We want to add a six-axis collaborative robot arm to the range, for dealers who build palletising and machine-tending cells in food plants and small factories. It works beside people without a fence, so it has to notice when it touches someone and stay within the contact limits of ISO/TS 15066, and operators should be able to teach it by leading it by hand. Payload is 20 kg with its centre 100 mm out from the flange, and reach is 1,900 mm to the flange. I'd like at least 70°/s on the two big axes, 100°/s on the next two and 160°/s at the wrist, with 320° or more of swing at the base and repeatability of ±0.1 mm.

It gets hosed down, so IP67, food-grade H1 grease, and no cables or hoses hanging outside. The tool needs Ethernet, a 24 V I/O line and two 4 mm air lines at the wrist end. The tool face is ISO 9409-1-50-4-M6. The foot goes on our pedestal: four M16 on a 270 mm square, on a top 350 mm square; plugs may overhang at the back. One cable runs to our cabinet, which feeds the motors at 200 V and can spare 1.5 kW averaged over a cycle. Keep the arm under 165 kg so a dealer can place it with a small hoist. Dealers also do the repairs, so the outer arm must come off on site with hand tools.

We'll build about 800 a year. It's a premium product, but dealers do compare prices, so spend where it shows in use. We have our own turning, milling, painting, assembly and test bay, and the usual suppliers nearby: foundries, forges, moulders, extruders, sheet-metal and gear shops, electronics assemblers and drive makers.

**Design reasoning**

**What the load asks of each axis**

The payload weighs 196 N. With the arm level and stretched, it acts 2.0 m from the shoulder axis, J2: 392 N m. My estimated link masses add about 660, so J2 holds about 1,055 N m. The same sum gives about 360 N m at the elbow J3, 100 at the forearm roll J4 and 71 at the wrist bend J5. J1 is vertical and only accelerates. J6 carries almost nothing unless a box is gripped off centre: 100 mm off is 20 N m.

**Links that fold beside each other**

The reach divides into 980 mm of lower arm, 690 mm from J3 to J5, and 230 mm to the flange. The lower arm stands beside the plane of the forearm, so the forearm folds beside it, to 23° from parallel, with over 80 mm between them. A lower arm in that plane would stop the fold sooner.

The hand sits 210 mm to the other side of the forearm. An in-line wrist would need a fork or a cranked arm round a hand 178 mm wide. The offset needs one neck only, and the folded hand clears the forearm tube by over 50 mm. The price is a twisting load on J4.

**A drive with a hole through it**

Keeping the lines inside over a full turn means passing them through the middle of each joint. Strain wave reducers have a hollow shaft and little backlash, which the repeatability needs. A hollow motor on the axis would be compact, but J2 would need 1,055 / 160 = 6.6 N m from it, even before losses. I put an ordinary servo beside the axis instead, with a spur pair to the reducer. The 66/24 pair lets a 1.5 kW, 4.77 N m motor do the work.

| Axis | Motor | Spur pair, reducer | Rated | Holding load |
|---|---|---|---|---|
| J1 | 1.5 kW | 66/24, size 58, 120:1 | 969 N m | none |
| J2 | 1.5 kW | 66/24, size 65, 160:1 | 1,236 | 1,055 |
| J3 | 750 W | 72/30, size 40, 120:1 | 382 | 360 |
| J4 | 400 W | 64/30, size 32, 100:1 | 178 | 100 |
| J5, J6 | 200 W | 58/30, size 25, 100:1 | 84, set by the motor | 71 at J5 |

J1's size 58 would be too weak at J2, and the wrist's size 25, rated 87 N m, too weak at J4. The crossed rollers in each reducer carry the link; J1's take the tilt of the whole arm, about 1,055 N m, and J4's about 284. Both are estimates to be checked against the supplier's limits.

J2 turns fastest for its motor: 80°/s is 13.3 rpm × 160 × 2.75 = 5,870 rpm, of 6,000. Each motor has a spring-closed brake. The smallest margins are at J3 and J4, about 3.2 times the load; at J3, 4 N m × 2.4 × 120 = 1,150 N m against 360.

**Feeling a touch**

Motor current is the cheap way to sense contact, but about a third of the motor's torque is lost in the gearing, and that loss varies. A light touch disappears in it. So a spoked ring with strain gauges sits between each reducer's output and the next link. Two separate channels read it, each from two opposite spokes, so that tilt and side force cancel.

At J2's peak of 3,419 N m, each of eight spokes takes 3,419 / (8 × 0.068) = 6.3 kN. Over a section of 7 × 20.5 mm that is 44 MPa of mean shear. The rings at J1 and J2 are 42CrMo4. The four that J2 has to lift are 7075-T6.

Friction carries J2's torque: twelve M12 at 39 kN on a 53 mm radius hold 12 × 39,000 × 0.15 × 0.053 = 3,720 N m. That is only 9% over the peak, on assumed friction: unless a slip test confirms it, the faces need friction shims. Four hardened pins catch the hub if a crash makes it slip.

**Three bulbs and two arms**

Shoulder, elbow and wrist housings each hold two drives at right angles. Their motors pass on opposite sides of the plane of the axes, which leaves the middle to the cables and gives the housings their bulge.

Housings, base, arms and teaching collar are cored A356 sand castings, milled at the joints. At 800 a year, sand and cores make these closed, curved shells without die tooling for their undercuts. Walls are 7 mm in the shoulder and lower arm and 5 mm from the elbow on; the base's are thicker. J2's holding load bends the foot of the lower arm's tube with 1,055 N m / (π × 72.5² × 7 mm) = 9 MPa, and its peak with 30. A356 yields at about 80 even as cast, so static strength doesn't set the wall; fatigue is still to be worked out. Covers and caps open to one side, so they are gravity die cast in a reusable mould.

Gear cases are milled from 6061 plate, wheels and pinions hobbed from tempered 42CrMo4, and guide tubes turned from acetal. Flat plates are laser-cut.

**Keeping water out of turning seams**

A radial shaft seal round a 254 mm neck would need a ground surface on the casting. I stretch a V-ring on each neck instead. Its lip runs on a stainless ring, 1 mm thick and bonded to the link, and outside water presses it shut. Covers, caps, hatch and tool flange have O-rings. Gear cases are sealed separately and hold H1 grease.

**Lines that twist**

Power, signals and air run through acetal tubes with rounded mouths, 32 mm in bore at the shoulder and 24 at the wrist. The lines are loose cores and pairs without jackets, clamped at mid travel so that each joint has a free length to twist. I estimate under 700° a metre at worst. J6 gets its length from a loop under the wrist cover, and an acetal guard keeps that loop off the motor.

One 70-contact connector serves the cabinet. Tool Ethernet, I/O and air have their own ports at the base and on the collar. The collar also has three buttons for hand guiding and teaching.

**Assembly and repair**

The shoulder's and wrist's drives are built on the bench and enter through the necks. In the elbow, J4's reducer and sensor go in first, then the forearm is bolted on through the empty housing, and the gear cases and motors follow. The shoulder is lowered on the base and screwed from below; lower arm, elbow and wrist follow, with the harness fed through as they go.

To reach the forearm's bolts for repair, only the elbow's cover comes off. Two ways to them stay free, and turning J4 by 60° at a time brings each pair under them. The connector plate draws out 120 mm, still plugged in, to change the encoders' backup cell.

**Check against the brief**

- Payload: met on rated torque except at J3, where 94% on estimated masses proves nothing yet: the links must be weighed, and J3 given a larger reducer if they are heavier. The ratings of reducers and their bearings need the supplier's confirmation.
- Reach: met, 980 + 690 + 230 = 1,900 mm.
- Speed: geared for 80, 80, 120, 130, 180 and 180°/s. Lifting full load at full speed in the worst pose takes J2, J3 and J5 to about 1.4 to 1.6 times their motors' continuous power, so the duty cycle is to be worked out and tested, and larger motors fitted if it overheats them.
- Base swing: met, 360°. The controller limits it; there are no mechanical stops. An overrun would tear the harness, so stops or safety-rated limits must be added.
- Repeatability: to be tested. There are no encoders on the outputs.
- Contact limits: missed at full speed, and to be tested below it. Stretched, 80°/s is 1.40 × 1.9 = 2.7 m/s at the flange. ISO/TS 15066 sets the payload and half the arm, 20 + 148 / 2 = 94 kg, against a chest's 40 kg, which together act as 28 kg. It then allows 280 N / √(25,000 N/m × 28 kg) = 0.33 m/s. A box set down low can meet a shin, behind which stands the whole body's 75 kg; with the arm's 94 that acts as 42 kg, and allows only 260 N / √(60,000 N/m × 42 kg) = 0.16 m/s. A faster blow can injure. The motors' encoders are therefore rated for safe speed, and the controller's safety unit holds the arm to 0.16 m/s, switched by a scanner before anyone comes within reach, which adds a device to each cell and slows its cycle; whether you accept that is open. Nor does it cover a leg pinned against a pallet, which may bear only 130 N, or the head, which mustn't be struck: the force at which the rings stop the arm must be worked out, the speed lowered to suit, and each cell laid out to keep heads out of the arm's path. The arm can't be released until this limit is proved with the controller.
- IP67: to be tested, above all at the six turning seams. Hosing also needs a jet test, IPX5 or IPX6, which IP67 doesn't include.
- Tool lines and no lines outside the arm: met. One cable to the cabinet: met for the arm alone. The tool's Ethernet and I/O need two more; if you want those from the cabinet too, the main connector must take them in.
- H1 grease: met. It is specified for the gears, the seals, the harness and the motors' bearings.
- Tool face: met for threads, pilot, pin hole and the standard's 63 mm outside diameter. A flat flange would lack that diameter, and tools that centre on it wouldn't fit. It is a boss 6 mm high, as the pilot is deep, in front of the flange's sunk screws. They need 10 mm of plate, so the flange is 16 mm thick; with 96 mm of wrist and 118 of collar and seam, that makes the 230.
- Teaching by hand: to be tested with the controller.
- Pedestal: met. The foot is 316 mm square; the main connector reaches 200 mm behind the centre.
- 200 V: met. The 1.5 kW average: to be tested.
- Mass: met by estimate. It is specified at 140 kg; my link estimates add up to about 148, so that figure is at risk, but both are under 165.
- Field removal: met for the bolts, to be tested for the harness. It has no plugs at the joints, so more covers come off, its contacts are taken out of their plugs and the lines are drawn back, which is slow.
- Cost: not costed. Six sensors and six hollow reducers are likely to be among the dearest items.

Harness life and the wear of the gear teeth, which are tempered but not surface-hardened, also need endurance tests.

design.py (build123d, millimetres) builds the pieces and their assembly, and ends with product, the parts list, where each made piece names the folder of its shop programs. Its other words: bodies: what moves as one, the first standing still; joins: how the copies of a body hold; joints: a tree, each at 0 in the pose drawn; couples: gears, screws, belts and cables; cables: drawn only; order: each copy with the way it comes from, and how far; show: about six seconds of the product at work; stands: false if it is held, hung or bolted down; mounted: what a wall, door or bench holds; part_of: the larger machine; carries: the load of its use; yearly: how many are made in a year; spec: the ratings, loads, sizes and flows of such a product; drives: what moves each axis; tools: tool points with their payload; tolerances: datums, sizes and fits that matter, by piece. Part 1 of 4:

FILE: design.py
"""Six-axis collaborative robot arm: 20 kg payload, 1,900 mm reach, IP67, a torque sensor in every joint."""
import math
from dataclasses import dataclass
from functools import cache

from build123d import *


class Sizes:
    """A set of named sizes."""

    def __init__(self, **named):
        self.__dict__.update(named)


# ---- Skeleton and pose
SHOULDER_HEIGHT = 380
LOWER_ARM_LENGTH = 980
FOREARM_LENGTH = 690
WRIST_OFFSET = 210  # J6 stands beside the forearm
FLANGE_DISTANCE = 230
SWIVEL, LEAN, DROOP = 4, 35, 54

# ---- General
WALL, LIGHT_WALL, COVER_WALL = 7, 5, 4.5  # up to the lower arm, from the elbow on, and of the covers
LEAD = 0.6  # lead-in chamfers
EDGE_BREAK, FINE_BREAK = 0.4, 0.3  # of cut edges that a hand meets; of blue rings, seal tracks and open counterbores
PLAY = 0.08  # pilots, on the diameter, off the shaft
PILOT, SEAT_PILOT = 3, 7  # their length; that of a link on its sensor, which centres the two before the dowel arrives
SEAM, TRACK = 2, 1  # between a housing and the link that turns on it; the stainless ring in it, on which the seal runs
TRACK_WIDTH, TRACK_PLAY = 5, 0.15  # the lip runs in its middle; glue line round the machined register that centres it
RING_WIDTH, RING_THICK, RING_GAP, BOND = 16, 2, 3.2, 0.05  # blue rings and their glue line
ZERO_PIN = (3, 6)  # stands in each ring's gap
SEAL_DEPTH, SEAL_WIDTH, COLLAR_SEAL_WIDTH = 6, 7, 3.5
LIP_PRESS, LIP_ROOT, LIP_REACH, LIP_THICK, SEAL_GRIP, SEAL_STRETCH = 0.8, -1.2, 2.8, (1.2, 0.7), 0.2, 0.02  # the lip's thickness is taken radially, at root and tip
CORD, GROOVE_WIDTH, GROOVE_DEPTH = 2, 2.8, 1.55  # O-rings
SCREW_RING, RING_WELL = (7, 1.5), (10.2, 1.15)  # the O-ring round each cover screw, and its counterbore
FINE_CORD, GLAND = 1.5, (2.1, 1.15)  # the gear cases' O-rings, and the steps in which they lie
SEAL_LEAD, SEAL_LEAD_ANGLE, SEAL_LEAD_ROUND = 1.5, 20, 0.5  # the lead-ins that a guide tube's O-ring passes (ISO 3601-2)
SEAL_LEAD_RISE = SEAL_LEAD * math.tan(math.radians(SEAL_LEAD_ANGLE))
GLAND_SPIGOT = 1  # a shoulder under the guide tube's flange keeps the O-ring out of the lead-in
GASKET, GASKET_FITTED = 1, 0.82
CLEAR = {3: 3.4, 4: 4.5, 5: 5.5, 6: 6.6, 8: 9, 12: 13.5, 16: 18}  # ISO 273
HEAD = {3: 5.5, 4: 7, 5: 8.5, 6: 10, 8: 13, 12: 18, 16: 24}  # ISO 4762
SOCKET = {3: 2.5, 4: 3, 5: 4, 6: 5, 8: 6, 12: 10, 16: 14}
BUTTON_HEAD = {3: (5.7, 1.65, 2), 4: (7.6, 2.2, 2.5), 5: (9.5, 2.75, 3), 6: (10.5, 3.3, 4), 8: (14, 4.4, 5)}  # ISO 7380
WASHER = {4: (4.3, 9, 0.8), 8: (8.4, 16, 1.6), 16: (17, 30, 3)}  # ISO 7089
SINK = {4: 8, 5: 9.5, 6: 11, 8: 14}
COARSE = {3: 0.5, 4: 0.7, 5: 0.8, 6: 1, 8: 1.25, 12: 1.75, 16: 2}  # ISO 261
PITCH = COARSE | {12: 1, 16: 1.5, 25: 1.5}  # from M12 up, the made pieces have fine panel threads
DRILL_POINT, JIG_POINT = math.tan(math.radians(20)), 0.6  # of the radius: carbide drills, and those of the drill press
DOWEL, DOWEL_LENGTH, DOWEL_OUT, DOWEL_TIGHT, DOWEL_PLAY = 5, 12, 4, 0.02, 0.03  # pressed into one piece, sliding in the other
DOWEL_FLOAT = 1  # a reducer takes its dowel in a slot that is so much longer along the radius: the pilot centres, the dowel only clocks
EARTH, EARTH_ANGLE, EARTH_OUT = 4, 225, 2  # thread of the earth screws, and their place on and outside a link's bolt circle
LOCK_WASHER = (4.1, 7.6, 0.9)  # DIN 127 B
LUG_PIN, LUG_PIN_OUT, LUG_PIN_AT = (3, 6), 2, [(3.5, 5.6), (3.5, -5.6)]  # two pins flank each earth lug and keep it from turning

# ---- Drives; z runs outward from the housing's face. name: of sensor, wheel and adapter; unit: of reducer and guide tube; frame: of the motor's fittings
LARGE = Sizes(
    name="Large", unit="Large", build="", size=58, ratio=120, rated=969, peak=2236, grams=(13400, 4500, 2100),
    flange=232, flange_thick=18, flange_bolts=(216, 16, 8, 30), body=198, nose=198, depth=45, out=46,  # bolts: circle, count, thread, length
    output=168, output_bolts=(106, 12, 12, 40), output_pins=(106, 4, 8, 24), bore=70, shaft=80, input=90, input_end=54, input_bolts=(80, 6, 5, 20),
    module=1.5, teeth=(66, 24), face=14, floor=74, motor_face=85, adapter=138, adapter_bolts=(123, 4, 6, 40),
    motor="Large", frame="Large", watts=1500, torque=4.77, brake=12, square=100, corner=130, motor_pilot=80, motor_bolts=(115, 4, 6, 20), motor_flange=10,
    motor_lengths=(96, 36, 28), motor_tail=(90, 60), motor_grams=(3000, 1200, 1300, 200), motor_shaft=19, key=(6, 3.5, 12), end_screw=(8, 16), washer=(24, 2),
    sensor=(63, 73, 91, 22), rim_bolts=(164, 16, 8, 30), link_floor=14, tube=(40, 32), ledge=24, clip=22, sleeve=(22, 32), sweep=33, side_step=29)
HEAVY = Sizes(**vars(LARGE) | dict(  # J2 lifts the whole arm: the next size of reducer, with the same shaft ends
    unit="Heavy", build="light ", size=65, ratio=160, rated=1236, peak=3419, grams=(14500, 5900, 2900),
    flange=245, flange_bolts=(230, 16, 8, 30), body=214, nose=200, out=56, clip=18))
MEDIUM = Sizes(
    name="Medium", unit="Medium", build="", size=40, ratio=120, rated=382, peak=802, grams=(5300, 1650, 750),
    flange=175, flange_thick=14, flange_bolts=(158, 12, 6, 25), body=140, nose=140, depth=36, out=38,
    output=118, output_bolts=(76, 12, 8, 20), output_pins=None, bore=46, shaft=55, input=64, input_end=44, input_bolts=(55, 6, 4, 16),
    module=1, teeth=(72, 30), face=12, floor=61, motor_face=71, adapter=126, adapter_bolts=(110, 4, 5, 35),
    motor="Medium", frame="Medium", watts=750, torque=2.39, brake=4, square=70, corner=92, motor_pilot=60, motor_bolts=(80, 4, 5, 16), motor_flange=8,
    motor_lengths=(94, 32, 22), motor_tail=(66, 50), motor_grams=(1550, 600, 600, 150), motor_shaft=16, key=(5, 3, 10), end_screw=(6, 12), washer=(20, 1.6),
    sensor=(48, 58, 72, 18), rim_bolts=(130, 12, 6, 25), link_floor=12, tube=(35, 29), ledge=20, clip=18, sleeve=(18, 28), sweep=30, side_step=0)
SMALL = Sizes(
    name="Small", unit="Small", build="", size=25, ratio=100, rated=87, peak=204, grams=(1430, 420, 200),
    flange=115, flange_thick=9, flange_bolts=(102, 8, 4, 16), body=90, nose=90, depth=27.5, out=21,
    output=76, output_bolts=(57, 8, 5, 16), output_pins=None, bore=29, shaft=35, input=42, input_end=34.5, input_bolts=(35.5, 6, 3, 16),
    module=1, teeth=(58, 30), face=12, floor=50.5, motor_face=60.5, adapter=90, adapter_bolts=(78, 4, 4, 35),
    motor="Wrist", frame="Small", watts=200, torque=0.64, brake=1.5, square=60, corner=80, motor_pilot=50, motor_bolts=(70, 4, 4, 16), motor_flange=7,
    motor_lengths=(54, 30, 22), motor_tail=(58, 48), motor_grams=(630, 220, 350, 100), motor_shaft=14, key=(4, 2.5, 10), end_screw=(5, 10), washer=(18, 1.6),
    sensor=(35, 42, 54, 14), rim_bolts=(96, 8, 5, 20), link_floor=10, tube=(28, 24), ledge=25, clip=22, sleeve=(15, 25), sweep=27, side_step=14)
ROLL = Sizes(**vars(SMALL) | dict(  # J4 carries the forearm on its output bearing. Its rim bolts are turned round, and go in through ledge and flange
    name="Roll", unit="Roll", build="light ", size=32, rated=178, peak=433, grams=(2300, 900, 400),
    flange=147, flange_thick=11, flange_bolts=(132, 12, 5, 20), body=115, nose=115, depth=32.5, out=25,
    output=97, output_bolts=(72, 12, 6, 16), bore=36, shaft=44, input=54, input_end=39.5, input_bolts=(45, 6, 4, 16),
    teeth=(64, 30), floor=56.5, motor_face=66.5, adapter=102, adapter_bolts=(88, 4, 4, 35),
    motor="Small", watts=400, torque=1.27, motor_lengths=(70, 30, 22), motor_grams=(850, 300, 350, 100),
    sensor=(49, 59, 73, 16), rim_bolts=(132, 12, 5, 25), tube=(30, 26), ledge=22, clip=None, side_step=0))
PIN_ZONES = (0.05, 0.2)  # position of the drive pins' holes in sensor and reducer; the reducer's are wider than the pin by both zones
ROLL_CLOCK, ROLL_DOWEL = 15, 8.5  # angles of J4's sensor and of its reducer's dowel
ROOF, TUBE_SEAL, TUBE_SEAL_SEAT = 2, (3.5, 4), 4.5  # over the pinion; section of the guide tube's shaft seal, and depth of its bore
GREASE_PORT, GREASE_ANGLES, PORT_SEAL = 6, (180, 40), (6.7, 11, 1)  # inlet and outlet of each gear case
MOUNT, MOUNT_THICK, MOUNT_BOLTS, MOUNT_BORE = 160, 10, (148, 8, 5, 20), 136  # the small reducers' mounting ring
SPOKES, SPOKE_WIDTH, SPOKE_CLEAR, SEAT_RELIEF, GAUGE_INSET = 8, 7, 0.5, 3, 4.3
GAUGES = {"A": (90, 270), "B": (0, 180)}  # each channel reads two opposite spokes, so that tilt and side force cancel within it
TUBE_FLANGE, TUBE_FLANGE_THICK, TUBE_BOLTS, TUBE_CLOCK = 57, 3, (50, 2, 3, 12), 135
TUBE_COLLAR, TUBE_TOP, TUBE_SHORT, TUBE_GAP = 40, 12, 1, 0.5  # a guide tube lines the board's bore, and the adapter's nearly to its face
MOUTH_ROUND = 3  # edges that the harness passes
BOARD, SENSOR_BOARD, SPACER = 1.6, (78, 41), (6, 3)
BOARD_PLUG, BUS_PLUGS, KEY_PLUG = 34.5, {"A": (122, 148), "B": (302, 328)}, 45  # the sensor board's sockets: radius and angles
BRACKET = Sizes(thick=2, width=16, waist=12, notch=4, foot=28, leg=40, holes=(11, 22), tie=32, sleeve=14)
GROMMET = Sizes(bore=11.5, length=12, flange=36, thick=2)  # grips the lines that turn with the hand
GUARD = Sizes(thick=1, gap=0.1, width=40, height=100, bend=2, curl=8, edge=5, hem=5, step=30)  # keeps those lines off J6's motor
# Rubber-lined P-clips by their bundle, and male-female standoffs by their thread
CLIPS = {18: Sizes(width=12, thick=0.8, liner=1.5, screw=5, hole=5.3, offset=15, run=7.5, arc=297, grams=(7.3, 1.9)),
         22: Sizes(width=12, thick=0.8, liner=1.5, screw=5, hole=5.3, offset=16, run=8.4, arc=301, grams=(8.2, 2.3))}
STANDOFFS = {3: Sizes(length=10, stud=6, flats=5.5, depth=6, grams=2.23), 5: Sizes(length=20, stud=8, flats=8, depth=10, grams=9.15)}

# ---- Housings. One neck looks down and one to the side: (radius, distance of its face from the other axis, drive, angle of its zero mark).
# The cover's face lies at centre (x, z), tilted; bowl rows are (height, centre, radius) from that face, a dome is (radius, height).
SHOULDER = Sizes(down=(133, 158, LARGE, 270), side=(133, 158, HEAVY, 270), centre=(29, 29), tilt=45, rim=150, blend=18, screws=8, first=180, screw=6, wall=WALL,
                 bowl=[(95, 0, 77), (50, 0, 127), (0, 0, 150), (-41, 0, 156), (-90, 0, 148), (-135, 0, 124), (-175, 0, 80)],
                 dome=[(147, 9.5), (127, 39), (100, 63), (55, 85), (0, 93)])
ELBOW = Sizes(down=(88, 164, ROLL, 0), side=(99, 141, MEDIUM, 0), centre=(40, 4), tilt=45, rim=133, blend=24, screws=6, first=-30, screw=5, wall=LIGHT_WALL,
              bowl=[(60, 0, 110), (25, 0, 129), (0, 0, 133), (-25, -5, 134), (-50, -13, 128), (-80, -19, 106), (-108, -22, 60)],
              dome=[(130, 9.5), (112, 33), (87, 54), (50, 71), (0, 79)])
WRIST = Sizes(down=(89, 96, SMALL, 90), side=(88, 134, SMALL, 295), centre=(-2, 57), tilt=34, rim=113, blend=10, screws=6, first=180, screw=5, wall=LIGHT_WALL,
              bowl=[(70, 0, 104), (30, 0, 113), (0, 0, 113), (-20, 3, 110), (-45, 12, 101), (-75, 24, 80), (-100, 30, 45)])
WRIST_WAIST = [(89, 30), (89, 2), (89, -14), (88, -28), (90, -44), (91.5, -62), (91, -96)]  # the neck over the collar: radius, z
WRIST_DOME = [(9, 0, 110, 110), (22, -3, 106, 108.3), (36, -6, 101.5, 106), (64, -13, 91, 101), (88, -20, 78, 93), (106, -25, 61, 75), (119, -29, 41, 50), (125, -31, 24, 27)]
COVER_RIM, COVER_LAND = 11, 9  # thickness at the screws, from which their heads are sunk, width of the sealing face
COVER_SCREW_INSET, COVER_GROOVE_INSET, RIM_LAND, RIM_DEPTH = 12, 4.5, 19, 17  # from the rim's edge
SCALLOP, SCALLOP_DRAFT = 12.5, 4  # half width, degrees
PANEL_THREAD, BEZEL = 25, 35  # lamp, buttons and plug
RESTART_SEAT, RESTART_TILT, RESTART_BEZEL = (55.5, 0, 85), 50, 31
PLUG_SEAT = 77
MARK = (3, 16, 0.6)  # the zero marks: width, length, depth
HOUSING_MARK = 1 - COLLAR_SEAL_WIDTH - MARK[1] / 2  # J6 has no ring and pin, but a mark on both sides of its seam
NECK_NAMES = {133: "Large", 99: "Medium", 88: "Small", 89: "Collar"}  # by the neck's radius

# ---- Links. A barrel: radius at the ring, end of that band, radius behind it and its start, length; all from the housing's face.
SHOULDER_BARREL = Sizes(drive=HEAVY, big=133, band=38, small=103, start=74, length=181, mouth=91, wall=WALL, pocket=[(125, 36), (104, 57), (95, 65)])
ELBOW_BARREL = Sizes(drive=MEDIUM, big=99, band=36, small=84, start=68, length=151, mouth=72, wall=WALL, pocket=[(91, 32)])
WRIST_BARREL = Sizes(drive=SMALL, big=88, band=15, small=71, start=44, length=118, mouth=58, wall=LIGHT_WALL, pocket=[(80.5, 12), (72, 25)])
CAP_RIM, CAP_CROWN, CAP_SPIGOT, CAP_SCREWS, CAP_SCREW_INSET, CAP_CLEAR = 7, 10, 7, 6, 7, 30
LOWER_TUBE = [(0, -248, 76), (200, -249, 75), (500, -243, 69), (800, -235, 62), (LOWER_ARM_LENGTH, -226, 55)]  # height, centre, radius
ROOT_END = 254  # the seam on the forearm, from J3
FOREARM_TUBE = [(-ROOT_END, 0, 68), (-400, 2, 62), (-560, 6, 53), (-FOREARM_LENGTH, 9, 46)]
ARM_BLEND = 14
ROOT_BOLTS, ROOT_FLANGE, ROOT_SPIGOT = (102, 8, 6, 25), 12, 10
ROOT_WAY, ROOT_HOLLOW, ROOT_BORE, ROOT_LAND, ROOT_GROOVE = 18, 37, 43, 57, 62.5  # radii
ROOT_LEADS = (58, 2, 10)  # ways for the leads of J4's gauges: circle, count, diameter
HATCH = Sizes(at=(-66, 0, -340), tilt=2.6, length=132, width=64, land=15, inset=5.5, thick=3, columns=3)
HATCH_GROOVE = (109, 41, 11.5)  # the middle line of its O-ring: length, width, corner radius
BRIDGE = Sizes(span=118, depth=37.5, bar=12, bend=12, seat=33.5, spot=8)  # cast under the hatch, for J4's sensor board
PLATE_CORNER, WINDOW_CORNER = 9, 8

# ---- Collar and tool flange
COLLAR_RADIUS, COLLAR_LENGTH, COLLAR_END, COLLAR_BORE, COLLAR_CORNER = 78, 118, 14, 38, 22
COLLAR_ROW = 77  # buttons and sockets, from the seam
BUTTON_ANGLES, SOCKET_ANGLES = (-42, 0, 42), (73, 107)
AIR_ANGLES = (195, 225)
BUTTON_SEAT, SOCKET_SEAT, SOCKET_WELL, AIR_SEAT, AIR_WELL = 75.5, 65, 35, 72, 20
BUTTON_BOSS, FITTING_BOSS = 9.5, 7  # metal under the seats
TOOL_FLANGE, TOOL_BOLTS, TOOL_DOWEL = 108, (92, 8, 5, 12), 9.5  # the dowel's angle from a bolt
PLUG_WELL, PLUG_HEAD, PLUG_LENGTH = (11, 1.2), 1.5, 6  # rubber plugs close the ways to the collar's bolts
TOOL_CIRCLE, TOOL_PILOT, TOOL_PIN = 50, 31.5, 6  # ISO 9409-1-50-4-M6
TOOL_BOSS = (63, 6)  # its outside diameter, on which some tools centre, and the height in front of the flange's screws

# ---- Base
FOOT, FOOT_CORNER, FOOT_HEIGHT = 316, 24, 20
BASE_BELL = [(10, 313, 54), (55, 300, 68), (100, 284, 98), (122, 276, 118), (151, 270, 134)]  # height, width, corner radius
ANCHOR_SQUARE, ANCHOR_POCKET = 270, 20
LIFT_HOLE, LIFT_POCKET = (136, 99, 57), 15  # M8, for the transport brackets
PAD_WIDTH, PAD_HEIGHT, PAD_FACE = 148, 94, 157
BOX_WIDTH, BOX_HEIGHT, BOX_FACE = 220, 150, 160
DATUM_WIDTH, DATUM_HEIGHT, DATUM_FACE = 44, 18, 159
RATING_PLATE, RATING_HEIGHT, RATING_HOLES = (140, 84, 1), 48, (122, 68)
NECK_PLATE, NECK_PLATE_HEIGHT, ZERO_PLATE, ZERO_PLATE_HEIGHT, LABEL = (78, 17), 162, (56, 24), 260, 0.8
NECK_PLATE_ANGLES, NECK_SCREWS = (0, -90), (66, 5.5)  # each plate's two screws: their distance, and their height on it
BASE_ROOM, BASE_MOUTH, BASE_BACK_FACE, BASE_POCKET = 137, 112, 95, 123
BASE_CORNERS = [(23, 270, 78), (44, 272, 80), (58, 268, 116), (80, 256, 126)]  # cored out, rows as for the bell
BOTTOM_PLATE, BOTTOM_RECESS, BOTTOM_BOLTS, BOTTOM_GROOVE = (264, 3), 7, (250, 8, 4, 10), 117
PANEL = Sizes(length=200, width=120, land=14, inset=7, thick=10, columns=4, height=76)  # connector plate
MAIN_SOCKET, MAIN_FLANGE, MAIN_CUTOUT, MAIN_HOLES = (-24, 22), (140, 43), (112, 35), (130, 32)  # size 24 B housing
# Its modules, with 4, 4, 20, 17 and 25 contacts: middle, contacts in each column, pitch of the columns and within them, pin diameter
MAIN_MODULES = [(36.75, (4,), 0, 7.5, 4), (22.05, (4,), 0, 7.5, 4), (0, (5, 5, 5, 5), 6.5, 6, 2.5), (-22.05, (6, 5, 6), 4, 5, 1.6), (-36.75, (8, 9, 8), 3.5, 3.3, 1)]
PANEL_SOCKETS, PANEL_AIR, EARTH_STUD = [(68, 30), (68, 2)], [(44, -14), (68, -22)], (60, -38)
JUNCTION_BOARD, JUNCTION_AT, JUNCTION_HOLES = (104, 42), (-26, -23), (94, 32)
CELL_HOLDER, CELL_PEGS, CELL_PEG = (12, -11.5), (46.5, 12), 2.6  # holder of the AA cell, fixed at two corners
JUNCTION_PLUGS = [(16 * (k - 2.5), 3) for k in range(6)] + [(-16, 14), (3, 14)]

UP = (Align.CENTER, Align.CENTER, Align.MIN)
FLIP = Rot(180, 0, 0)


# ======== Shapes that many pieces share
def polar(r, angle, z=0):
    return Vector(r * math.cos(math.radians(angle)), r * math.sin(math.radians(angle)), z)


def circle_of(bolts, first=0):
    return [tuple(polar(bolts[0] / 2, first + k * 360 / bolts[1]))[:2] for k in range(bolts[1])]


def corners_of(length, width, at=(0, 0)):
    return [(at[0] + i * length / 2, at[1] + k * width / 2) for i, k in ((1, 1), (-1, 1), (-1, -1), (1, -1))]


def turned(*outline):
    """A body of revolution about Z from (radius, z) corners; a third number rounds that corner."""
    with BuildPart() as body:
        with BuildSketch(Plane.XZ) as half:
            with BuildLine():
                Polyline(*dict.fromkeys(p[:2] for p in outline), close=True)
            make_face()
            for r, z, radius in (p for p in outline if len(p) == 3):
                fillet(half.vertices().sort_by_distance((r, z, 0))[0], radius)
        revolve(axis=Axis.Z)
    return body.part


def ring(inner, outer, low, high):
    return turned((inner, low), (outer, low), (outer, high), (inner, high))


def domed(curve, foot):
    """A body of revolution under a smooth curve of (radius, z) that ends on the axis, closed by the corners in foot."""
    first, second = (Vector(p) - Vector(curve[0]) for p in curve[1:3])
    with BuildPart() as body:
        with BuildSketch(Plane.XZ):
            with BuildLine():
                Spline(*curve, tangents=(2 * first.normalized() - second.normalized(), (-1, 0)))
                Polyline(curve[-1], *foot, curve[0])
            make_face()
        revolve(axis=Axis.Z)
    return body.part


def lofted(rows):
    """A smooth body along Z through circles (z, x of the centre, radius) or ellipses (with a second radius, along y)."""
    with BuildPart() as body:
        for z, x, *radii in rows:
            with BuildSketch(Plane((x, 0, z), x_dir=(1, 0, 0) if len(radii) == 1 else (0, 1, 0), z_dir=(0, 0, 1))):
                Circle(*radii) if len(radii) == 1 else Ellipse(radii[1], radii[0])
        loft()
    return body.part


def inside(rows, wall):
    """The rows of the room within a lofted wall."""
    pairs = [(rows[max(k - 1, 0)], rows[min(k + 1, len(rows) - 1)]) for k in range(len(rows))]
    return [(z, x, *[r - wall * math.hypot(1, (b[2] - a[2]) / (b[0] - a[0])) for r in radii]) for (z, x, *radii), (a, b) in zip(rows, pairs)]


def creases(part):
    """The edges at which two curved faces meet at an angle."""
    sides = {}
    for face in part.faces():
        for edge in face.edges() if face.geom_type != GeomType.PLANE else []:
            sides.setdefault(edge, []).append(face.normal_at(edge @ 0.5))
    return [edge for edge, normals in sides.items() if len(normals) == 2 and normals[0].get_angle(normals[1]) > 3]


@dataclass
class Holes:
    """A pattern of like holes, drilled down from the plane z = 0 of at."""
    at: Location
    points: list
    d: float
    depth: float
    kind: str = "drill"  # or "tap", "ream"
    blind: bool = False
    sink: tuple = None  # counterbore: diameter, depth
    above: float = 0  # metal that stands over the mouth
    cone: float = DRILL_POINT
    lead: float = 0  # chamfer at the mouth

    def places(self, lift=0):
        return [self.at * Pos(x, y, lift - (self.sink[1] if self.sink else 0)) for x, y in self.points]

    def threads(self):
        return [{"male": False, "d": self.d, "pitch": COARSE[self.d], "from": list(p.position), "to": list((p * Pos(0, 0, -self.depth)).position)} for p in self.places()]


def drill(*patterns):
    """Cuts hole patterns into the piece that is being built."""
    for h in patterns:
        r, top = h.d / 2, h.above
        outline = [(0, top), *([(h.sink[0] / 2, top), (h.sink[0] / 2, -h.sink[1]), (r, -h.sink[1])] if h.sink else [(r + h.lead, top), (r, top - h.lead)]), (r, -h.depth)]
        if h.kind == "tap" and h.blind:  # the tap drill goes three pitches deeper
            outline += [(r - PITCH[h.d] / 2, -h.depth), (r - PITCH[h.d] / 2, -h.depth - 3 * PITCH[h.d])]
        tool = turned(*outline, (0, outline[-1][1] - h.blind * outline[-1][0] * h.cone))
        add([h.at * Pos(x, y) * tool for x, y in h.points], mode=Mode.SUBTRACT)


def at_z(z, up=True):
    return Pos(0, 0, z) if up else Pos(0, 0, z) * FLIP


def dowel_seat(at, place):
    return Holes(at, [place], DOWEL - DOWEL_TIGHT, DOWEL_LENGTH - DOWEL_OUT, "ream", True)


def dowel_socket(at, place):
    return Holes(at, [place], DOWEL + DOWEL_PLAY, DOWEL_OUT + 1, "ream", True, lead=LEAD)


def lug_pin_holes(lug, through=0):
    return Holes(lug, LUG_PIN_AT, LUG_PIN[0] - DOWEL_TIGHT, through or LUG_PIN[1] - LUG_PIN_OUT, "ream", not through)


def groove(r, z=0):
    return ring(r - GROOVE_WIDTH / 2, r + GROOVE_WIDTH / 2, z - GROOVE_DEPTH, z + 1)


SPIGOT_GROOVE = (-2 - GROOVE_WIDTH, -2)  # under the spigot's shoulder


def spigot_groove(r):
    return ring(r - GROOVE_DEPTH, r + 1, *SPIGOT_GROOVE)


def bore_mouth(r, z, way=1):
    """Corners of a room's chamfered mouth at z, going outward."""
    return [(r, z - way * LEAD), (r + LEAD, z), (r + LEAD, z + way)]


# ======== Housings and covers
def down_seat(h):
    return Plane((0, 0, -h.down[1]), x_dir=(1, 0, 0), z_dir=(0, 0, -1)).location


def side_seat(h):
    return Plane((-h.side[1], 0, 0), x_dir=(0, 0, 1), z_dir=(-1, 0, 0)).location


def cover_seat(h):
    return Pos(h.centre[0], 0, h.centre[1]) * Rot(0, h.tilt, 0)


def flange_dowel(d):
    return tuple(polar(d.flange_bolts[0] / 2, ROLL_DOWEL if d is ROLL else 0))[:2]


def driver_ways(top, depth):
    """The holes through which J4's rim bolts go in"""
    return Holes(top, circle_of(ROLL.rim_bolts), SINK[ROLL.rim_bolts[2]], depth)


def necks(h):
    """Each neck with its bore, its seats for seal and blue ring, its tapped holes, its dowel and its zero pin."""
    found = []
    for seat, (r, length, d, zero), plain in ((down_seat(h), h.down, h is WRIST), (side_seat(h), h.side, False)):
        bolts, face = (MOUNT_BOLTS, -MOUNT_THICK) if d is SMALL else (d.flange_bolts, 0)
        pin = seat * Rot(0, 0, zero) * Pos(r - RING_THICK, 0, -SEAL_WIDTH - RING_WIDTH / 2) * Rot(0, 90, 0)
        found.append(Sizes(seat=seat, r=r, length=length, drive=d, zero=zero, bore=(MOUNT_BORE if d is SMALL else d.body) / 2,
                           seal=COLLAR_SEAL_WIDTH if plain else SEAL_WIDTH, band=0 if plain else RING_WIDTH,
                           holes=Holes(seat * at_z(face), circle_of(bolts, 180 / bolts[1]), bolts[2], d.ledge + face if d is SMALL else bolts[2] + 7, "tap", d is not SMALL),
                           dowel=dowel_seat(seat * at_z(face), (bolts[0] / 2, 0) if d is SMALL else flange_dowel(d)),
                           ways=[driver_ways(seat, d.ledge)] if d is ROLL else [],
                           pins=[] if plain else [Holes(pin, [(0, 0)], ZERO_PIN[0] - DOWEL_TIGHT, ZERO_PIN[1] - RING_THICK, "ream", True, cone=JIG_POINT)]))
    return found


def cover_screws(h):
    return circle_of((2 * (h.rim - COVER_SCREW_INSET), h.screws), h.first)


def rim_holes(h):
    return Holes(cover_seat(h), cover_screws(h), h.screw, h.screw + 6, "tap", True, sink=RING_WELL)


def waisted(curve):
    with BuildPart() as neck:
        with BuildSketch(Plane.XZ):
            with BuildLine():
                Spline(*curve, tangents=((0, -1), (0, -1)))
                Polyline(curve[-1], (0, curve[-1][1]), (0, curve[0][1]), curve[0])
            make_face()
        revolve(axis=Axis.Z)
    return neck.part


@cache
def housing_skin(h):
    """Two necks blended into a bowl, all still longer than their machined faces."""
    with BuildPart() as skin:
        add(cover_seat(h) * lofted(h.bowl))
        for n in necks(h):
            add(n.seat * (Pos(0, 0, -n.length) * Solid.make_cylinder(n.r, n.length + 30) if n.band else waisted(WRIST_WAIST)))
        fillet(creases(skin.part), h.blend)
    return skin.part


@cache
def housing_room(h, stock=0):
    """The inside, with a ledge for each drive and a rim for the cover"""
    with BuildPart() as room:
        add(cover_seat(h) * lofted(inside(h.bowl, h.wall)))
        for n in necks(h):
            r = n.r - h.wall + (0.3 if n.seat == side_seat(h) else 0)
            add(n.seat * turned((0, 2 - n.length), (r, 2 - n.length), (r, 0.1 - n.drive.ledge, 3.5), (0, 0.1 - n.drive.ledge)))
        split(bisect_by=Plane(cover_seat(h) * at_z(-RIM_DEPTH)), keep=Keep.BOTTOM)
        for n in necks(h):
            add(n.seat * ring(0, n.r + 30, -n.drive.ledge, 60), mode=Mode.SUBTRACT)
        for n in necks(h):
            add(n.seat * ring(0, n.bore - stock, -n.drive.ledge - 1, 1))
        add(cover_seat(h) * ring(0, h.rim - RIM_LAND, -RIM_DEPTH - 1, 1))
    return room.part


def zero_mark(neck, z=MARK[1] / 2):
    """The groove that lines up with a neck's zero pin when its axis stands at home: arm upright, forearm level, wrist straight."""
    r, _, _, angle = neck
    with BuildPart() as mark:
        with Locations(Rot(0, 0, angle) * Pos(r + 2 - MARK[2], 0, z)):
            Box(4, *MARK[:2])
    return mark.part


def housing(h):
    with BuildPart() as part:
        add(housing_skin(h))
        split(bisect_by=Plane(cover_seat(h)), keep=Keep.BOTTOM)
        add(housing_room(h), mode=Mode.SUBTRACT)
        for n in necks(h):
            steps = [(n.r - RING_THICK - BOND, -n.seal), (n.r - RING_THICK - BOND, -n.seal - n.band)] if n.band else []
            seat = [(0, -MOUNT_THICK), (MOUNT / 2, -MOUNT_THICK), *bore_mouth(MOUNT / 2, 0)[:2]] if n.drive is SMALL else [(0, -2), (n.bore - 2 + LEAD, -2), (n.bore + LEAD, 0)]
            add(n.seat * turned(*seat, (n.r - SEAL_DEPTH, 0), (n.r - SEAL_DEPTH, -n.seal), *steps, (n.r + 14, -n.seal - n.band), (n.r + 14, 40), (0, 40)), mode=Mode.SUBTRACT)
            drill(n.holes, n.dowel, *n.ways, *n.pins)
        add(cover_seat(h) * groove(h.rim - COVER_GROOVE_INSET), mode=Mode.SUBTRACT)
        drill(rim_holes(h))
        if h is WRIST:
            add(down_seat(h) * zero_mark(h.down, HOUSING_MARK), mode=Mode.SUBTRACT)
    return part.part


def scallop(h, span, grow, floor):
    """A drafted hollow round one cover screw, or along the angle between two."""
    r, slope = h.rim - COVER_SCREW_INSET, math.tan(math.radians(SCALLOP_DRAFT))
    with BuildPart() as hollow:
        for z in (floor, 130):
            half = SCALLOP + grow + (z - COVER_RIM) * slope
            with BuildSketch(Plane((0 if span else r, 0, z))):
                SlotArc(Edge.make_circle(r, start_angle=0, end_angle=span), 2 * half) if span else Circle(half)
        loft(ruled=True)
        if not grow:
            fillet(hollow.edges().group_by(Axis.Z)[0], 5)
    return hollow.part


def scallops(h, grow=0, floor=COVER_RIM):
    """The screws lie in pairs; on the steep side of the wrist cover each has a hollow of its own."""
    step = 360 / h.screws
    hollows = [(k * step, step) for k in range(0, h.screws, 2)]
    if h is WRIST:
        hollows[:1] = [(0, 0), (step, 0)]
    return [Rot(0, 0, h.first + start) * scallop(h, span, grow, floor) for start, span in hollows]


@cache
def cover_skin(h, stock=0):
    with BuildPart() as skin:
        add(turned((0, -stock), (h.rim + 0.04 * stock, -stock), (h.rim - 0.4, COVER_RIM - 1, 2), (0, COVER_RIM - 1)))
        add(lofted(WRIST_DOME) if h is WRIST else domed(h.dome, [(0, h.dome[0][1])]))
        add(scallops(h), mode=Mode.SUBTRACT)
    return skin.part


@cache
def cover_room(h):
    land = h.rim - COVER_LAND
    with BuildPart() as room:
        if h is WRIST:
            rows = inside(WRIST_DOME, COVER_WALL + 1)
            add(lofted([(-4, 0, land + 2, land + 2), (rows[0][0], -1, land - 0.5, land + 0.3), *rows[1:-1]]))
        else:
            curve = [(r * (1 - COVER_WALL / h.rim), z - COVER_WALL * (1 - 0.6 * (r / h.rim) ** 2)) for r, z in h.dome[1:]]
            add(domed([(land - 0.8, COVER_RIM + 4), *curve], [(0, -4), (land, -4)]))
        add(scallops(h, COVER_WALL, -5), mode=Mode.SUBTRACT)
        for holes in cover_holes(h)[1:][-1:]:  # a boss behind the plug or button
            add(holes.places()[0] * turned((0, -8), (16, -8), (36, 6), (0, 6)), mode=Mode.SUBTRACT)
    return room.part


def panel_hole(at, bezel=BEZEL):
    return Holes(at * at_z(3), [(0, 0)], PANEL_THREAD, 13, "tap", sink=(bezel + 1, 3), above=3)


def cover_holes(h):
    holes = [Holes(at_z(COVER_RIM), cover_screws(h), CLEAR[h.screw], COVER_RIM, sink=(SINK[h.screw], h.screw + 0.5), above=2)]
    if h is ELBOW:
        holes.append(panel_hole(at_z(PLUG_SEAT)))
    if h is WRIST:
        holes.append(Holes(Pos(WRIST_DOME[-1][1], 0, WRIST_DOME[-1][0]), [(0, 0)], PANEL_THREAD, 8, "tap"))
        holes.append(panel_hole(Pos(RESTART_SEAT) * Rot(0, RESTART_TILT, 0), RESTART_BEZEL))
    return holes


def cover(h):
    with BuildPart() as part:
        add(cover_skin(h))
        add(cover_room(h), mode=Mode.SUBTRACT)
        drill(*cover_holes(h))
    return part.part


# ======== Links
LOWER_END = side_seat(SHOULDER)  # x of each end points along its tube
UPPER_END = Pos(0, 0, LOWER_ARM_LENGTH) * side_seat(ELBOW) * Rot(0, 0, 180)
WRIST_END = Pos(WRIST_OFFSET, 0, -FOREARM_LENGTH) * side_seat(WRIST)
BASE_END = Pos(0, 0, SHOULDER_HEIGHT) * down_seat(SHOULDER)
ELBOW_HOME = Pos(0, 0, LOWER_ARM_LENGTH) * Rot(-90, 0, 0) * side_seat(ELBOW)
HATCH_SEAT = Pos(HATCH.at) * Rot(0, -90 - HATCH.tilt, 0)
PANEL_SEAT = Plane((0, BOX_FACE, PANEL.height), x_dir=(-1, 0, 0), z_dir=(0, 1, 0)).location
RATING_SEAT = Plane((PAD_FACE, 0, RATING_HEIGHT), x_dir=(0, 1, 0), z_dir=(1, 0, 0)).location


def sensor_top(d):
    return d.out + d.sensor[3]


def floor_top(d):
    return sensor_top(d) + d.link_floor


def clip_angle(d):
    """Where the harness clip's standoff stands, between two of the link's bolts; the dowel lies opposite."""
    return math.degrees(math.asin(CLIPS[d.clip].offset / (d.rim_bolts[0] / 2))) if d.clip else ROLL_CLOCK


def register(r):
    """Corners of the step that centres the seal's track on a link of radius r. It is cut in one set-up with the sensor's seat"""
    boss, face = r - TRACK_WIDTH - TRACK_PLAY, SEAM - TRACK
    return [(boss - LEAD / 2, face), (boss, face + LEAD / 2), (boss, SEAM)]


def register_disc(r):
    return turned((0, SEAM - TRACK), *register(r), (0, SEAM))


def seat_opening(d):
    """A link bears on the sensor's rim alone: its floor is bored clear of spokes and gauges."""
    return d.sensor[1] + SPOKE_CLEAR


def sensor_seat(d, stock=0):
    """Corners of a link's room, from the sensor's pilot to the far side of the floor"""
    r, opening = d.sensor[2], seat_opening(d) - stock
    z, land = sensor_top(d) - stock, sensor_top(d) - SEAT_PILOT
    mouth = [(r - stock, land - SEAT_RELIEF)] if stock else [(r + SEAT_RELIEF, land), (r + LEAD, land), (r, land + LEAD)]
    return [(r + SEAT_RELIEF, land - SEAT_RELIEF), *mouth, (r - stock, z), (opening, z), (opening, floor_top(d) + stock)]


def floor_holes(d, end):
    """Bolts into the sensor, its dowel, the standoff of the harness clip, and the link's earth screw with its pins."""
    clocked, r = end * Rot(0, 0, clip_angle(d)), d.rim_bolts[0] / 2
    top, under = clocked * at_z(floor_top(d)), clocked * at_z(sensor_top(d), False)
    lug = top * Rot(0, 0, EARTH_ANGLE + 180) * Pos(-r - EARTH_OUT, 0)
    earth = [] if d is MEDIUM else [Holes(lug, [(0, 0)], EARTH, d.link_floor, "tap"), lug_pin_holes(lug, d.link_floor)]
    return [Holes(top, circle_of(d.rim_bolts, 180 / d.rim_bolts[1]), CLEAR[d.rim_bolts[2]], d.link_floor), dowel_socket(under, (-r, 0)),
            Holes(top, [(r, 0)], CLIPS[d.clip].screw, d.link_floor, "tap"), *earth]


def barrel(b):
    return Rot(0, 0, 180) * turned((0, -30), (b.big, -30), (b.big, b.band + 5, 16), (b.small, b.start - 5, 20), (b.small, b.length + 40), (0, b.length + 40))


def barrel_room(b, stock=0):
    d, wide, mouth = b.drive, b.small - b.wall, b.mouth - stock
    end = [(mouth, b.length + 1)] if stock else bore_mouth(mouth, b.length)
    return turned((0, 0), (b.pocket[0][0], 0), *b.pocket, *sensor_seat(d, stock), (b.mouth - 0.5, floor_top(d) + stock), (b.mouth - 0.5, floor_top(d) + 3),
                  (wide, floor_top(d) + 6), (wide, b.length - 20), (b.mouth, b.length - 14), (mouth, b.length - 14), *end, (0, b.length + 1))


def cap_screws(b):
    return circle_of((2 * (b.small - CAP_SCREW_INSET), CAP_SCREWS), 30)


def cap_threads(b, end):
    return Holes(end * at_z(b.length), cap_screws(b), 4, 9, "tap", True)


@cache
def lower_arm_skin():
    with BuildPart() as skin:
        add([lofted(LOWER_TUBE), LOWER_END * barrel(SHOULDER_BARREL), UPPER_END * barrel(ELBOW_BARREL)])
        fillet(creases(skin.part), ARM_BLEND)
    return skin.part


def barrel_walls(b):
    """What a tube's room leaves standing of a barrel: the sensor's end, and the rim for the cap."""
    top = floor_top(b.drive) + 8
    return [turned((0, -1), (b.big, -1), (b.big, b.band + 5), (b.small, b.start - 5), (b.small, top), (0, top)), ring(0, b.small + 2, b.length - 22, b.length + 9)]


@cache
def lower_arm_room(stock=0):
    with BuildPart() as room:
        add(lofted(inside(LOWER_TUBE, WALL)))
        for end, b in ((LOWER_END, SHOULDER_BARREL), (UPPER_END, ELBOW_BARREL)):
            add([end * wall for wall in barrel_walls(b)], mode=Mode.SUBTRACT)
            add(end * Rot(0, 0, 180) * barrel_room(b, stock))
    return room.part


def finish_barrel(b, end):
    """Faces and drills one barrel of the link that is being built."""
    add([end * ring(0, b.big + 20, -40, SEAM), end * ring(0, b.small + CAP_CLEAR, b.length, b.length + 50)], mode=Mode.SUBTRACT)
    add(end * register_disc(b.big))
    drill(*floor_holes(b.drive, end), cap_threads(b, end))


def make_lower_arm():
    with BuildPart() as arm:
        add(lower_arm_skin())
        finish_barrel(SHOULDER_BARREL, LOWER_END)
        finish_barrel(ELBOW_BARREL, UPPER_END)
        add(lower_arm_room(), mode=Mode.SUBTRACT)
        add([LOWER_END * zero_mark(SHOULDER.side), ELBOW_HOME * zero_mark(ELBOW.side)], mode=Mode.SUBTRACT)
    return arm.part


def plate_screws(p):
    """Screws along both long edges of a cover plate."""
    length, width = p.length - 2 * p.inset - 2, p.width - 2 * p.inset
    return [(length * (k / (p.columns - 1) - 0.5), y) for y in (width / 2, -width / 2) for k in range(p.columns)]


def window(p, low, high):
    with BuildPart() as opening:
        with BuildSketch(Plane.XY.offset(low)):
            RectangleRounded(p.length - 2 * p.land, p.width - 2 * p.land, WINDOW_CORNER)
        extrude(amount=high - low)
    return opening.part


@cache
def forearm_skin(stock=0):
    with BuildPart() as skin:
        add([lofted(FOREARM_TUBE), WRIST_END * barrel(WRIST_BARREL)])
        fillet(creases(skin.part), ARM_BLEND)
        with BuildSketch(Plane(HATCH_SEAT * at_z(stock, False))):
            RectangleRounded(HATCH.length, HATCH.width, PLATE_CORNER)
        extrude(amount=20 + stock, taper=-4)
    return skin.part


def board_bridge():
    """A round bar in the parting plane, from one end of the hatch's frame to the other."""
    x = BRIDGE.span / 2
    with BuildPart() as bridge:
        with BuildLine(Plane.XZ) as path:
            FilletPolyline((-x, 0), (-x, -BRIDGE.depth), (x, -BRIDGE.depth), (x, 0), radius=BRIDGE.bend)
        with BuildSketch():
            with Locations((-x, 0)):
                Circle(BRIDGE.bar / 2)
        sweep(path=path.line)
    return bridge.part


@cache
def forearm_room(stock=0):
    with BuildPart() as room:
        add(lofted(inside(FOREARM_TUBE, LIGHT_WALL)))
        add([WRIST_END * wall for wall in barrel_walls(WRIST_BARREL)], mode=Mode.SUBTRACT)
        add(WRIST_END * Rot(0, 0, 180) * barrel_room(WRIST_BARREL, stock))
        add(at_z(-ROOT_END) * turned((0, 1), (70, 1), (70, -ROOT_FLANGE - 6), (ROOT_LAND, -ROOT_FLANGE), (0, -ROOT_FLANGE)), mode=Mode.SUBTRACT)
        mouth = [(ROOT_BORE - stock, 1)] if stock else bore_mouth(ROOT_BORE, 0)
        add(at_z(-ROOT_END) * turned((0, -20), (ROOT_BORE - stock, -20), *mouth, (0, 1)))
        add(HATCH_SEAT * window(HATCH, -25, 1))
        add(HATCH_SEAT * board_bridge(), mode=Mode.SUBTRACT)
    return room.part


FOREARM_THREADS = Holes(at_z(-ROOT_END), circle_of(ROOT_BOLTS, 22.5), ROOT_BOLTS[2], ROOT_FLANGE, "tap")
FOREARM_DOWEL = dowel_socket(FOREARM_THREADS.at, (-ROOT_BOLTS[0] / 2, 0))
HATCH_THREADS = Holes(HATCH_SEAT, plate_screws(HATCH), 4, 7, "tap", True)
BRIDGE_TOP = BRIDGE.depth - BRIDGE.bar / 2
BRIDGE_THREADS = Holes(HATCH_SEAT * at_z(-BRIDGE_TOP), circle_of(TUBE_BOLTS), TUBE_BOLTS[2], BRIDGE.bar, "tap", sink=(BRIDGE.spot, BRIDGE.seat - BRIDGE_TOP), above=1)


def hatch_line(grow=0):
    length, width, corner = HATCH_GROOVE
    with BuildSketch() as line:
        RectangleRounded(length + 2 * grow, width + 2 * grow, corner + grow)
    return line.sketch


def make_forearm():
    with BuildPart() as arm:
        add(forearm_skin())
        finish_barrel(WRIST_BARREL, WRIST_END)
        add(forearm_room(), mode=Mode.SUBTRACT)
        add(WRIST_END * zero_mark(WRIST.side), mode=Mode.SUBTRACT)
        with BuildSketch(Plane(HATCH_SEAT)):
            add(hatch_line(GROOVE_WIDTH / 2))
            add(hatch_line(-GROOVE_WIDTH / 2), mode=Mode.SUBTRACT)
        extrude(amount=-GROOVE_DEPTH, mode=Mode.SUBTRACT)
        drill(FOREARM_THREADS, FOREARM_DOWEL, HATCH_THREADS, BRIDGE_THREADS)
    return arm.part


def bracket_x(d):
    return d.sleeve[1] / 2


def bracket_threads(d, face):
    return Holes(face, [(bracket_x(d) + x, 0) for x in BRACKET.holes], 3, 6.8, "tap", True)


ROOT_LENGTH = ROOT_END - ELBOW.down[1]
ROOT_BACK, ROOT_FLOOR = ROOT_LENGTH - ROOT_FLANGE, ROOT_LENGTH + ROOT_SPIGOT  # under the bolts' heads; the spigot's end, which carries the harness bracket
ROOT_OUTSIDE = [(ELBOW.down[0], SEAM), (ELBOW.down[0], 25, 50), (70, 62, 70), (FOREARM_TUBE[0][2], ROOT_LENGTH - LEAD / 2), (FOREARM_TUBE[0][2] - LEAD / 2, ROOT_LENGTH),
                (ROOT_BORE - PLAY / 2, ROOT_LENGTH), (ROOT_BORE - PLAY / 2, ROOT_FLOOR - LEAD), (ROOT_BORE - PLAY / 2 - LEAD, ROOT_FLOOR)]
SLEEVE_POCKET = [(81, SEAM - TRACK), (81, 10), (76, 25)]
ROOT_INSIDE = [SLEEVE_POCKET[0], (SLEEVE_POCKET[0][0], 22), *sensor_seat(ROLL)[:-1], (seat_opening(ROLL), ROOT_BACK), (ROOT_HOLLOW, ROOT_BACK), (ROOT_HOLLOW, ROOT_LENGTH),
               (ROOT_WAY, ROOT_LENGTH, MOUTH_ROUND), (ROOT_WAY, ROOT_FLOOR, MOUTH_ROUND)]
ROOT_HOLES = Sizes(bolts=Holes(at_z(ROOT_BACK, False), FOREARM_THREADS.points, CLEAR[ROOT_BOLTS[2]], ROOT_FLANGE),
                   dowel=dowel_seat(at_z(ROOT_LENGTH), *FOREARM_DOWEL.points), bracket=bracket_threads(SMALL, at_z(ROOT_FLOOR)),
                   leads=Holes(at_z(ROOT_FLOOR), circle_of(ROOT_LEADS, 90), ROOT_LEADS[2], ROOT_SPIGOT, lead=LEAD),
                   rim=Holes(at_z(sensor_top(ROLL), False), circle_of(ROLL.rim_bolts), ROLL.rim_bolts[2], 12, "tap", True),
                   socket=dowel_socket(Rot(0, 0, ROLL_CLOCK) * at_z(sensor_top(ROLL), False), (-ROLL.rim_bolts[0] / 2, 0)))


def make_forearm_root():
    with BuildPart() as root:
        add(turned(*register(ELBOW.down[0]), *ROOT_OUTSIDE, *ROOT_INSIDE[::-1]))
        add([groove(ROOT_GROOVE, ROOT_LENGTH), zero_mark(ELBOW.down)], mode=Mode.SUBTRACT)
        drill(*vars(ROOT_HOLES).values())
    return root.part


def cap_holes(b):
    return Holes(at_z(CAP_RIM), cap_screws(b), CLEAR[4], CAP_RIM, sink=(SINK[4], 4.5), above=2)


def cap_skin(b, stock=0):
    return domed([(b.small - 14, CAP_RIM + 0.8), (b.small / 2, CAP_CROWN - 0.7), (0, CAP_CROWN)], [(0, 1), (b.small - 14, 1)]), \
        turned((0, -stock), (b.small + 0.04 * stock, -stock), (b.small - 0.3, CAP_RIM, 4), (b.small - 14, CAP_RIM + 0.8), (b.small - 14, 1), (0, 1))


def cap(b):
    r, low = b.mouth - PLAY / 2, -CAP_SPIGOT
    with BuildPart() as part:
        add(cap_skin(b))
        add(turned((0, 0), (r, 0), (r, low + LEAD), (r - LEAD, low), (0, low)))
        add(spigot_groove(b.mouth), mode=Mode.SUBTRACT)
        add(cap_room(b), mode=Mode.SUBTRACT)
        drill(cap_holes(b))
    return part.part


def cap_room(b):
    return turned((0, -CAP_SPIGOT - 4), (b.mouth - 4.5, -CAP_SPIGOT - 4), (b.mouth - 5.2, CAP_RIM - 3, 3), (0, CAP_CROWN - COVER_WALL))


# ======== Teaching collar and tool flange
def on_collar(angle, r):
    return Rot(0, 0, angle) * Pos(r, 0, COLLAR_ROW) * Rot(0, 90, 0)


def collar_skin(stock=0):
    r = WRIST.down[0]
    return turned((0, SEAM - stock), (r, SEAM - stock), (r, 11, 20), (COLLAR_RADIUS, 33, 30), (COLLAR_RADIUS, COLLAR_LENGTH, COLLAR_CORNER), (0, COLLAR_LENGTH))


def collar_room(stock=0):
    wide, end = COLLAR_RADIUS - LIGHT_WALL, COLLAR_LENGTH - COLLAR_END
    mouth = [(COLLAR_BORE - stock, COLLAR_LENGTH + 1)] if stock else bore_mouth(COLLAR_BORE, COLLAR_LENGTH)
    with BuildPart() as room:
        add(turned((0, 0), (SLEEVE_POCKET[0][0], 0), *SLEEVE_POCKET[1:], *sensor_seat(SMALL, stock)[:-1], (seat_opening(SMALL) - stock, floor_top(SMALL) + 1), (wide, floor_top(SMALL) + 1, 4),
                   (wide, end, 10), (COLLAR_BORE - stock, end), *mouth, (0, COLLAR_LENGTH + 1)))
        for angles, back, r in ((BUTTON_ANGLES, BUTTON_SEAT - BUTTON_BOSS, BEZEL / 2 + 1), (SOCKET_ANGLES, SOCKET_SEAT - FITTING_BOSS, SOCKET_WELL / 2 + 4),
                                (AIR_ANGLES, AIR_SEAT - FITTING_BOSS, AIR_WELL / 2 + 4)):  # bosses behind the seats
            add([on_collar(a, back) * ring(0, r, 0, 25) for a in angles], mode=Mode.SUBTRACT)
    return room.part


COLLAR_FACE = Rot(0, 0, clip_angle(SMALL)) * at_z(COLLAR_LENGTH)
COLLAR_BOLTS = Holes(COLLAR_FACE, circle_of(SMALL.rim_bolts, 22.5), CLEAR[5], COLLAR_LENGTH - sensor_top(SMALL), sink=(SINK[5], COLLAR_LENGTH - floor_top(SMALL)))
COLLAR_THREADS = Holes(COLLAR_FACE, circle_of(TOOL_BOLTS), TOOL_BOLTS[2], 9.5, "tap", True)
COLLAR_PLUGS = Holes(COLLAR_FACE, COLLAR_BOLTS.points, SINK[5], COLLAR_END, sink=PLUG_WELL)
COLLAR_DOWEL = floor_holes(SMALL, Pos())[1]
FLANGE_DOWEL = dowel_seat(COLLAR_FACE * Rot(0, 0, TOOL_DOWEL), (TOOL_BOLTS[0] / 2, 0))
BUTTON_HOLES = [panel_hole(on_collar(a, BUTTON_SEAT)) for a in BUTTON_ANGLES]
SOCKET_HOLES = [Holes(on_collar(a, COLLAR_RADIUS), [(0, 0)], 16, 21, "tap", sink=(SOCKET_WELL, COLLAR_RADIUS - SOCKET_SEAT), above=1) for a in SOCKET_ANGLES]

AIR_HOLES = [Holes(on_collar(a, COLLAR_RADIUS), [(0, 0)], 12, 14, "tap", sink=(AIR_WELL, COLLAR_RADIUS - AIR_SEAT), above=1) for a in AIR_ANGLES]


def make_teaching_collar():
    with BuildPart() as collar:
        add([collar_skin(), register_disc(WRIST.down[0])])
        add(collar_room(), mode=Mode.SUBTRACT)
        add(zero_mark(WRIST.down), mode=Mode.SUBTRACT)
        drill(COLLAR_BOLTS, COLLAR_PLUGS, COLLAR_THREADS, COLLAR_DOWEL, FLANGE_DOWEL, *BUTTON_HOLES, *SOCKET_HOLES, *AIR_HOLES)
    return collar.part


TOOL_THICK = FLANGE_DISTANCE - WRIST.down[1] - COLLAR_LENGTH
TOOL_PLATE = TOOL_THICK - TOOL_BOSS[1]  # at the screws
TOOL_SPIGOT, TOOL_RECESS = 7, 6
TOOL_HOLES = [Holes(Rot(0, 0, clip_angle(SMALL)) * at_z(TOOL_PLATE), circle_of(TOOL_BOLTS), CLEAR[5], TOOL_PLATE, sink=(SINK[5], 6)),
              Holes(at_z(TOOL_THICK), circle_of((TOOL_CIRCLE, 4), 45), 6, 9, "tap", True), Holes(at_z(TOOL_THICK), [(0, TOOL_CIRCLE / 2)], TOOL_PIN, 8, "ream", True)]
TOOL_SOCKET = dowel_socket(Rot(0, 0, clip_angle(SMALL) + TOOL_DOWEL) * FLIP, *FLANGE_DOWEL.points)
TOOL_BACK = [(COLLAR_BORE - PLAY / 2 - LEAD, -TOOL_SPIGOT), (COLLAR_BORE - PLAY / 2, LEAD - TOOL_SPIGOT), (COLLAR_BORE - PLAY / 2, 0),
             (TOOL_FLANGE / 2 - EDGE_BREAK, 0), (TOOL_FLANGE / 2, EDGE_BREAK)]
TOOL_FRONT = [(TOOL_FLANGE / 2, TOOL_PLATE - 1), (TOOL_FLANGE / 2 - 1, TOOL_PLATE), (TOOL_BOSS[0] / 2, TOOL_PLATE),
              (TOOL_BOSS[0] / 2, TOOL_THICK - LEAD), (TOOL_BOSS[0] / 2 - LEAD, TOOL_THICK)]
TOOL_BORE = [(TOOL_PILOT / 2 + LEAD, TOOL_THICK), (TOOL_PILOT / 2, TOOL_THICK - LEAD), (TOOL_PILOT / 2, TOOL_THICK - TOOL_RECESS)]


def make_tool_flange():
    with BuildPart() as flange:
        add(turned((0, -TOOL_SPIGOT), *TOOL_BACK, *TOOL_FRONT, *TOOL_BORE, (0, TOOL_THICK - TOOL_RECESS)))
        add(spigot_groove(COLLAR_BORE), mode=Mode.SUBTRACT)
        drill(*TOOL_HOLES, TOOL_SOCKET)
    return flange.part


# ======== Base
BASE_TOP = SHOULDER_HEIGHT - SHOULDER.down[1] - SEAM
NECK_FOOT, NECK_BLEND = BASE_BELL[-1][0], 1.5
ANCHOR_HOLES = Holes(at_z(FOOT_HEIGHT), corners_of(ANCHOR_SQUARE, ANCHOR_SQUARE), CLEAR[16], FOOT_HEIGHT, sink=(32, 1), above=1)
LIFT_HOLES = Holes(at_z(LIFT_HOLE[2]), corners_of(2 * LIFT_HOLE[0], 2 * LIFT_HOLE[1]), 8, 14, "tap", True, above=1)
FOOT_DOWELS = Holes(FLIP, [(-90, ANCHOR_SQUARE / 2), (90, ANCHOR_SQUARE / 2)], 10, 12, "ream", True)
BOTTOM_THREADS = Holes(at_z(BOTTOM_RECESS, False), circle_of(BOTTOM_BOLTS, 22.5), 4, 9, "tap", True)
PANEL_THREADS = Holes(PANEL_SEAT, plate_screws(PANEL), 4, 9, "tap", True)
RATING_THREADS = Holes(RATING_SEAT, corners_of(*RATING_HOLES), 3, 6, "tap", True)
NECK_SCREW_ANGLE = math.degrees(NECK_SCREWS[0] / 2 / SHOULDER.down[0])


def on_neck(angle, z):
    return [Rot(0, 0, angle + side * NECK_SCREW_ANGLE) * Pos(SHOULDER.down[0] + BOND, 0, z + NECK_SCREWS[1]) * Rot(0, 90, 0) for side in (-1, 1)]


NECK_THREADS = [Holes(at, [(0, 0)], 3, 6, "tap", True) for a in NECK_PLATE_ANGLES for at in on_neck(a, NECK_PLATE_HEIGHT - NECK_PLATE[1] / 2)]


@cache
def base_skin():
    """The base as cast, without its neck."""
    with BuildPart() as skin:
        for z, width, corner in BASE_BELL:
            with BuildSketch(Plane.XY.offset(z)):
                RectangleRounded(width, width, corner)
        loft()
        for holes, r in ((ANCHOR_HOLES, ANCHOR_POCKET), (LIFT_HOLES, LIFT_POCKET)):
            add([holes.at * Pos(x, y) * turned((0, 0), (r, 0, 3), (r + 4, 120), (0, 120)) for x, y in holes.points], mode=Mode.SUBTRACT)
        blocks = [(0, FOOT, FOOT, FOOT_HEIGHT, FOOT_CORNER, 2), (0, 2 * PAD_FACE + 8, PAD_WIDTH + 2, PAD_HEIGHT, 5, 2),
                  (BOX_FACE / 2 + 3, BOX_WIDTH, BOX_FACE + 6, BOX_HEIGHT, 11, 6), (-DATUM_FACE + 8, DATUM_WIDTH, 20, DATUM_HEIGHT, 2, 1)]
        for y, length, width, height, corner, edge in blocks:  # foot, side pads, connector box, datum pad
            with BuildPart() as block:
                with BuildSketch():
                    with Locations((0, y)):
                        RectangleRounded(length, width, corner)
                extrude(amount=height, taper=1.2)
                fillet(block.edges().group_by(Axis.Z)[-1], edge)
    return skin.part


def base_room(stock=0):
    seat, d = BASE_TOP + SEAM, LARGE
    upper = [(0, 0), (BASE_POCKET, 0), (BASE_POCKET, 52), (112, 58), *sensor_seat(d, stock), (BASE_BACK_FACE, floor_top(d) + stock), (BASE_BACK_FACE, floor_top(d) + 3)]
    with BuildPart() as room:
        add(turned(*[(r, seat - z) for r, z in upper], (124, seat - floor_top(d) - 3, 8), (BASE_ROOM, 70), (BASE_ROOM, 22, 6), (BASE_MOUTH, 22), (BASE_MOUTH, -1), (0, -1)))
        for z, width, corner in BASE_CORNERS:
            with BuildSketch(Plane.XY.offset(z)):
                RectangleRounded(width, width, corner)
        loft(ruled=True)
        add(PANEL_SEAT * window(PANEL, -90, 8))
    return room.part


DATUM_SEAT = Pos(0, -DATUM_FACE, 0) * Rot(90, 0, 0)
SIDE_FACES = [PANEL_SEAT, RATING_SEAT, Rot(0, 0, 180) * RATING_SEAT, DATUM_SEAT]


def outer_face(part, seat):
    """The flat face that looks farthest along a seat's z."""
    return part.faces().filter_by(Plane(seat)).sort_by(seat.z_axis)[-1]


def make_base():
    r = SHOULDER.down[0]
    with BuildPart() as base:
        add(base_skin())
        add(turned((0, NECK_FOOT - 1), (r + NECK_BLEND + 0.2, NECK_FOOT - 1), (r + NECK_BLEND + 0.2, NECK_FOOT), (r, NECK_FOOT, NECK_BLEND), (r, BASE_TOP), (0, BASE_TOP)))
        add(BASE_END * register_disc(r))
        for face in SIDE_FACES:
            split(bisect_by=Plane(face), keep=Keep.BOTTOM)
        add(base_room(), mode=Mode.SUBTRACT)
        Cylinder(BOTTOM_PLATE[0] / 2 + 0.5, BOTTOM_RECESS, align=UP, mode=Mode.SUBTRACT)
        chamfer(outer_face(base.part, FLIP).edges().filter_by(lambda edge: edge.length > 3), EDGE_BREAK)
        for face in SIDE_FACES:
            chamfer(outer_face(base.part, face).outer_wire().edges().sort_by(Axis.Z)[1:], EDGE_BREAK)
        add([BOTTOM_THREADS.at * groove(BOTTOM_GROOVE), BASE_END * zero_mark(SHOULDER.down)], mode=Mode.SUBTRACT)
        drill(*floor_holes(LARGE, BASE_END), ANCHOR_HOLES, LIFT_HOLES, FOOT_DOWELS, BOTTOM_THREADS, PANEL_THREADS, RATING_THREADS, *NECK_THREADS)
    return base.part


# ======== Sheet pieces
def plate(p, thick, hollow=False):
    with BuildPart() as part:
        with BuildSketch():
            RectangleRounded(p.length, p.width, PLATE_CORNER)
            if hollow:
                RectangleRounded(p.length - 2 * p.land, p.width - 2 * p.land, WINDOW_CORNER, mode=Mode.SUBTRACT)
            with Locations(*plate_screws(p)):
                Circle(CLEAR[4] / 2, mode=Mode.SUBTRACT)
        extrude(amount=thick)
    return part.part
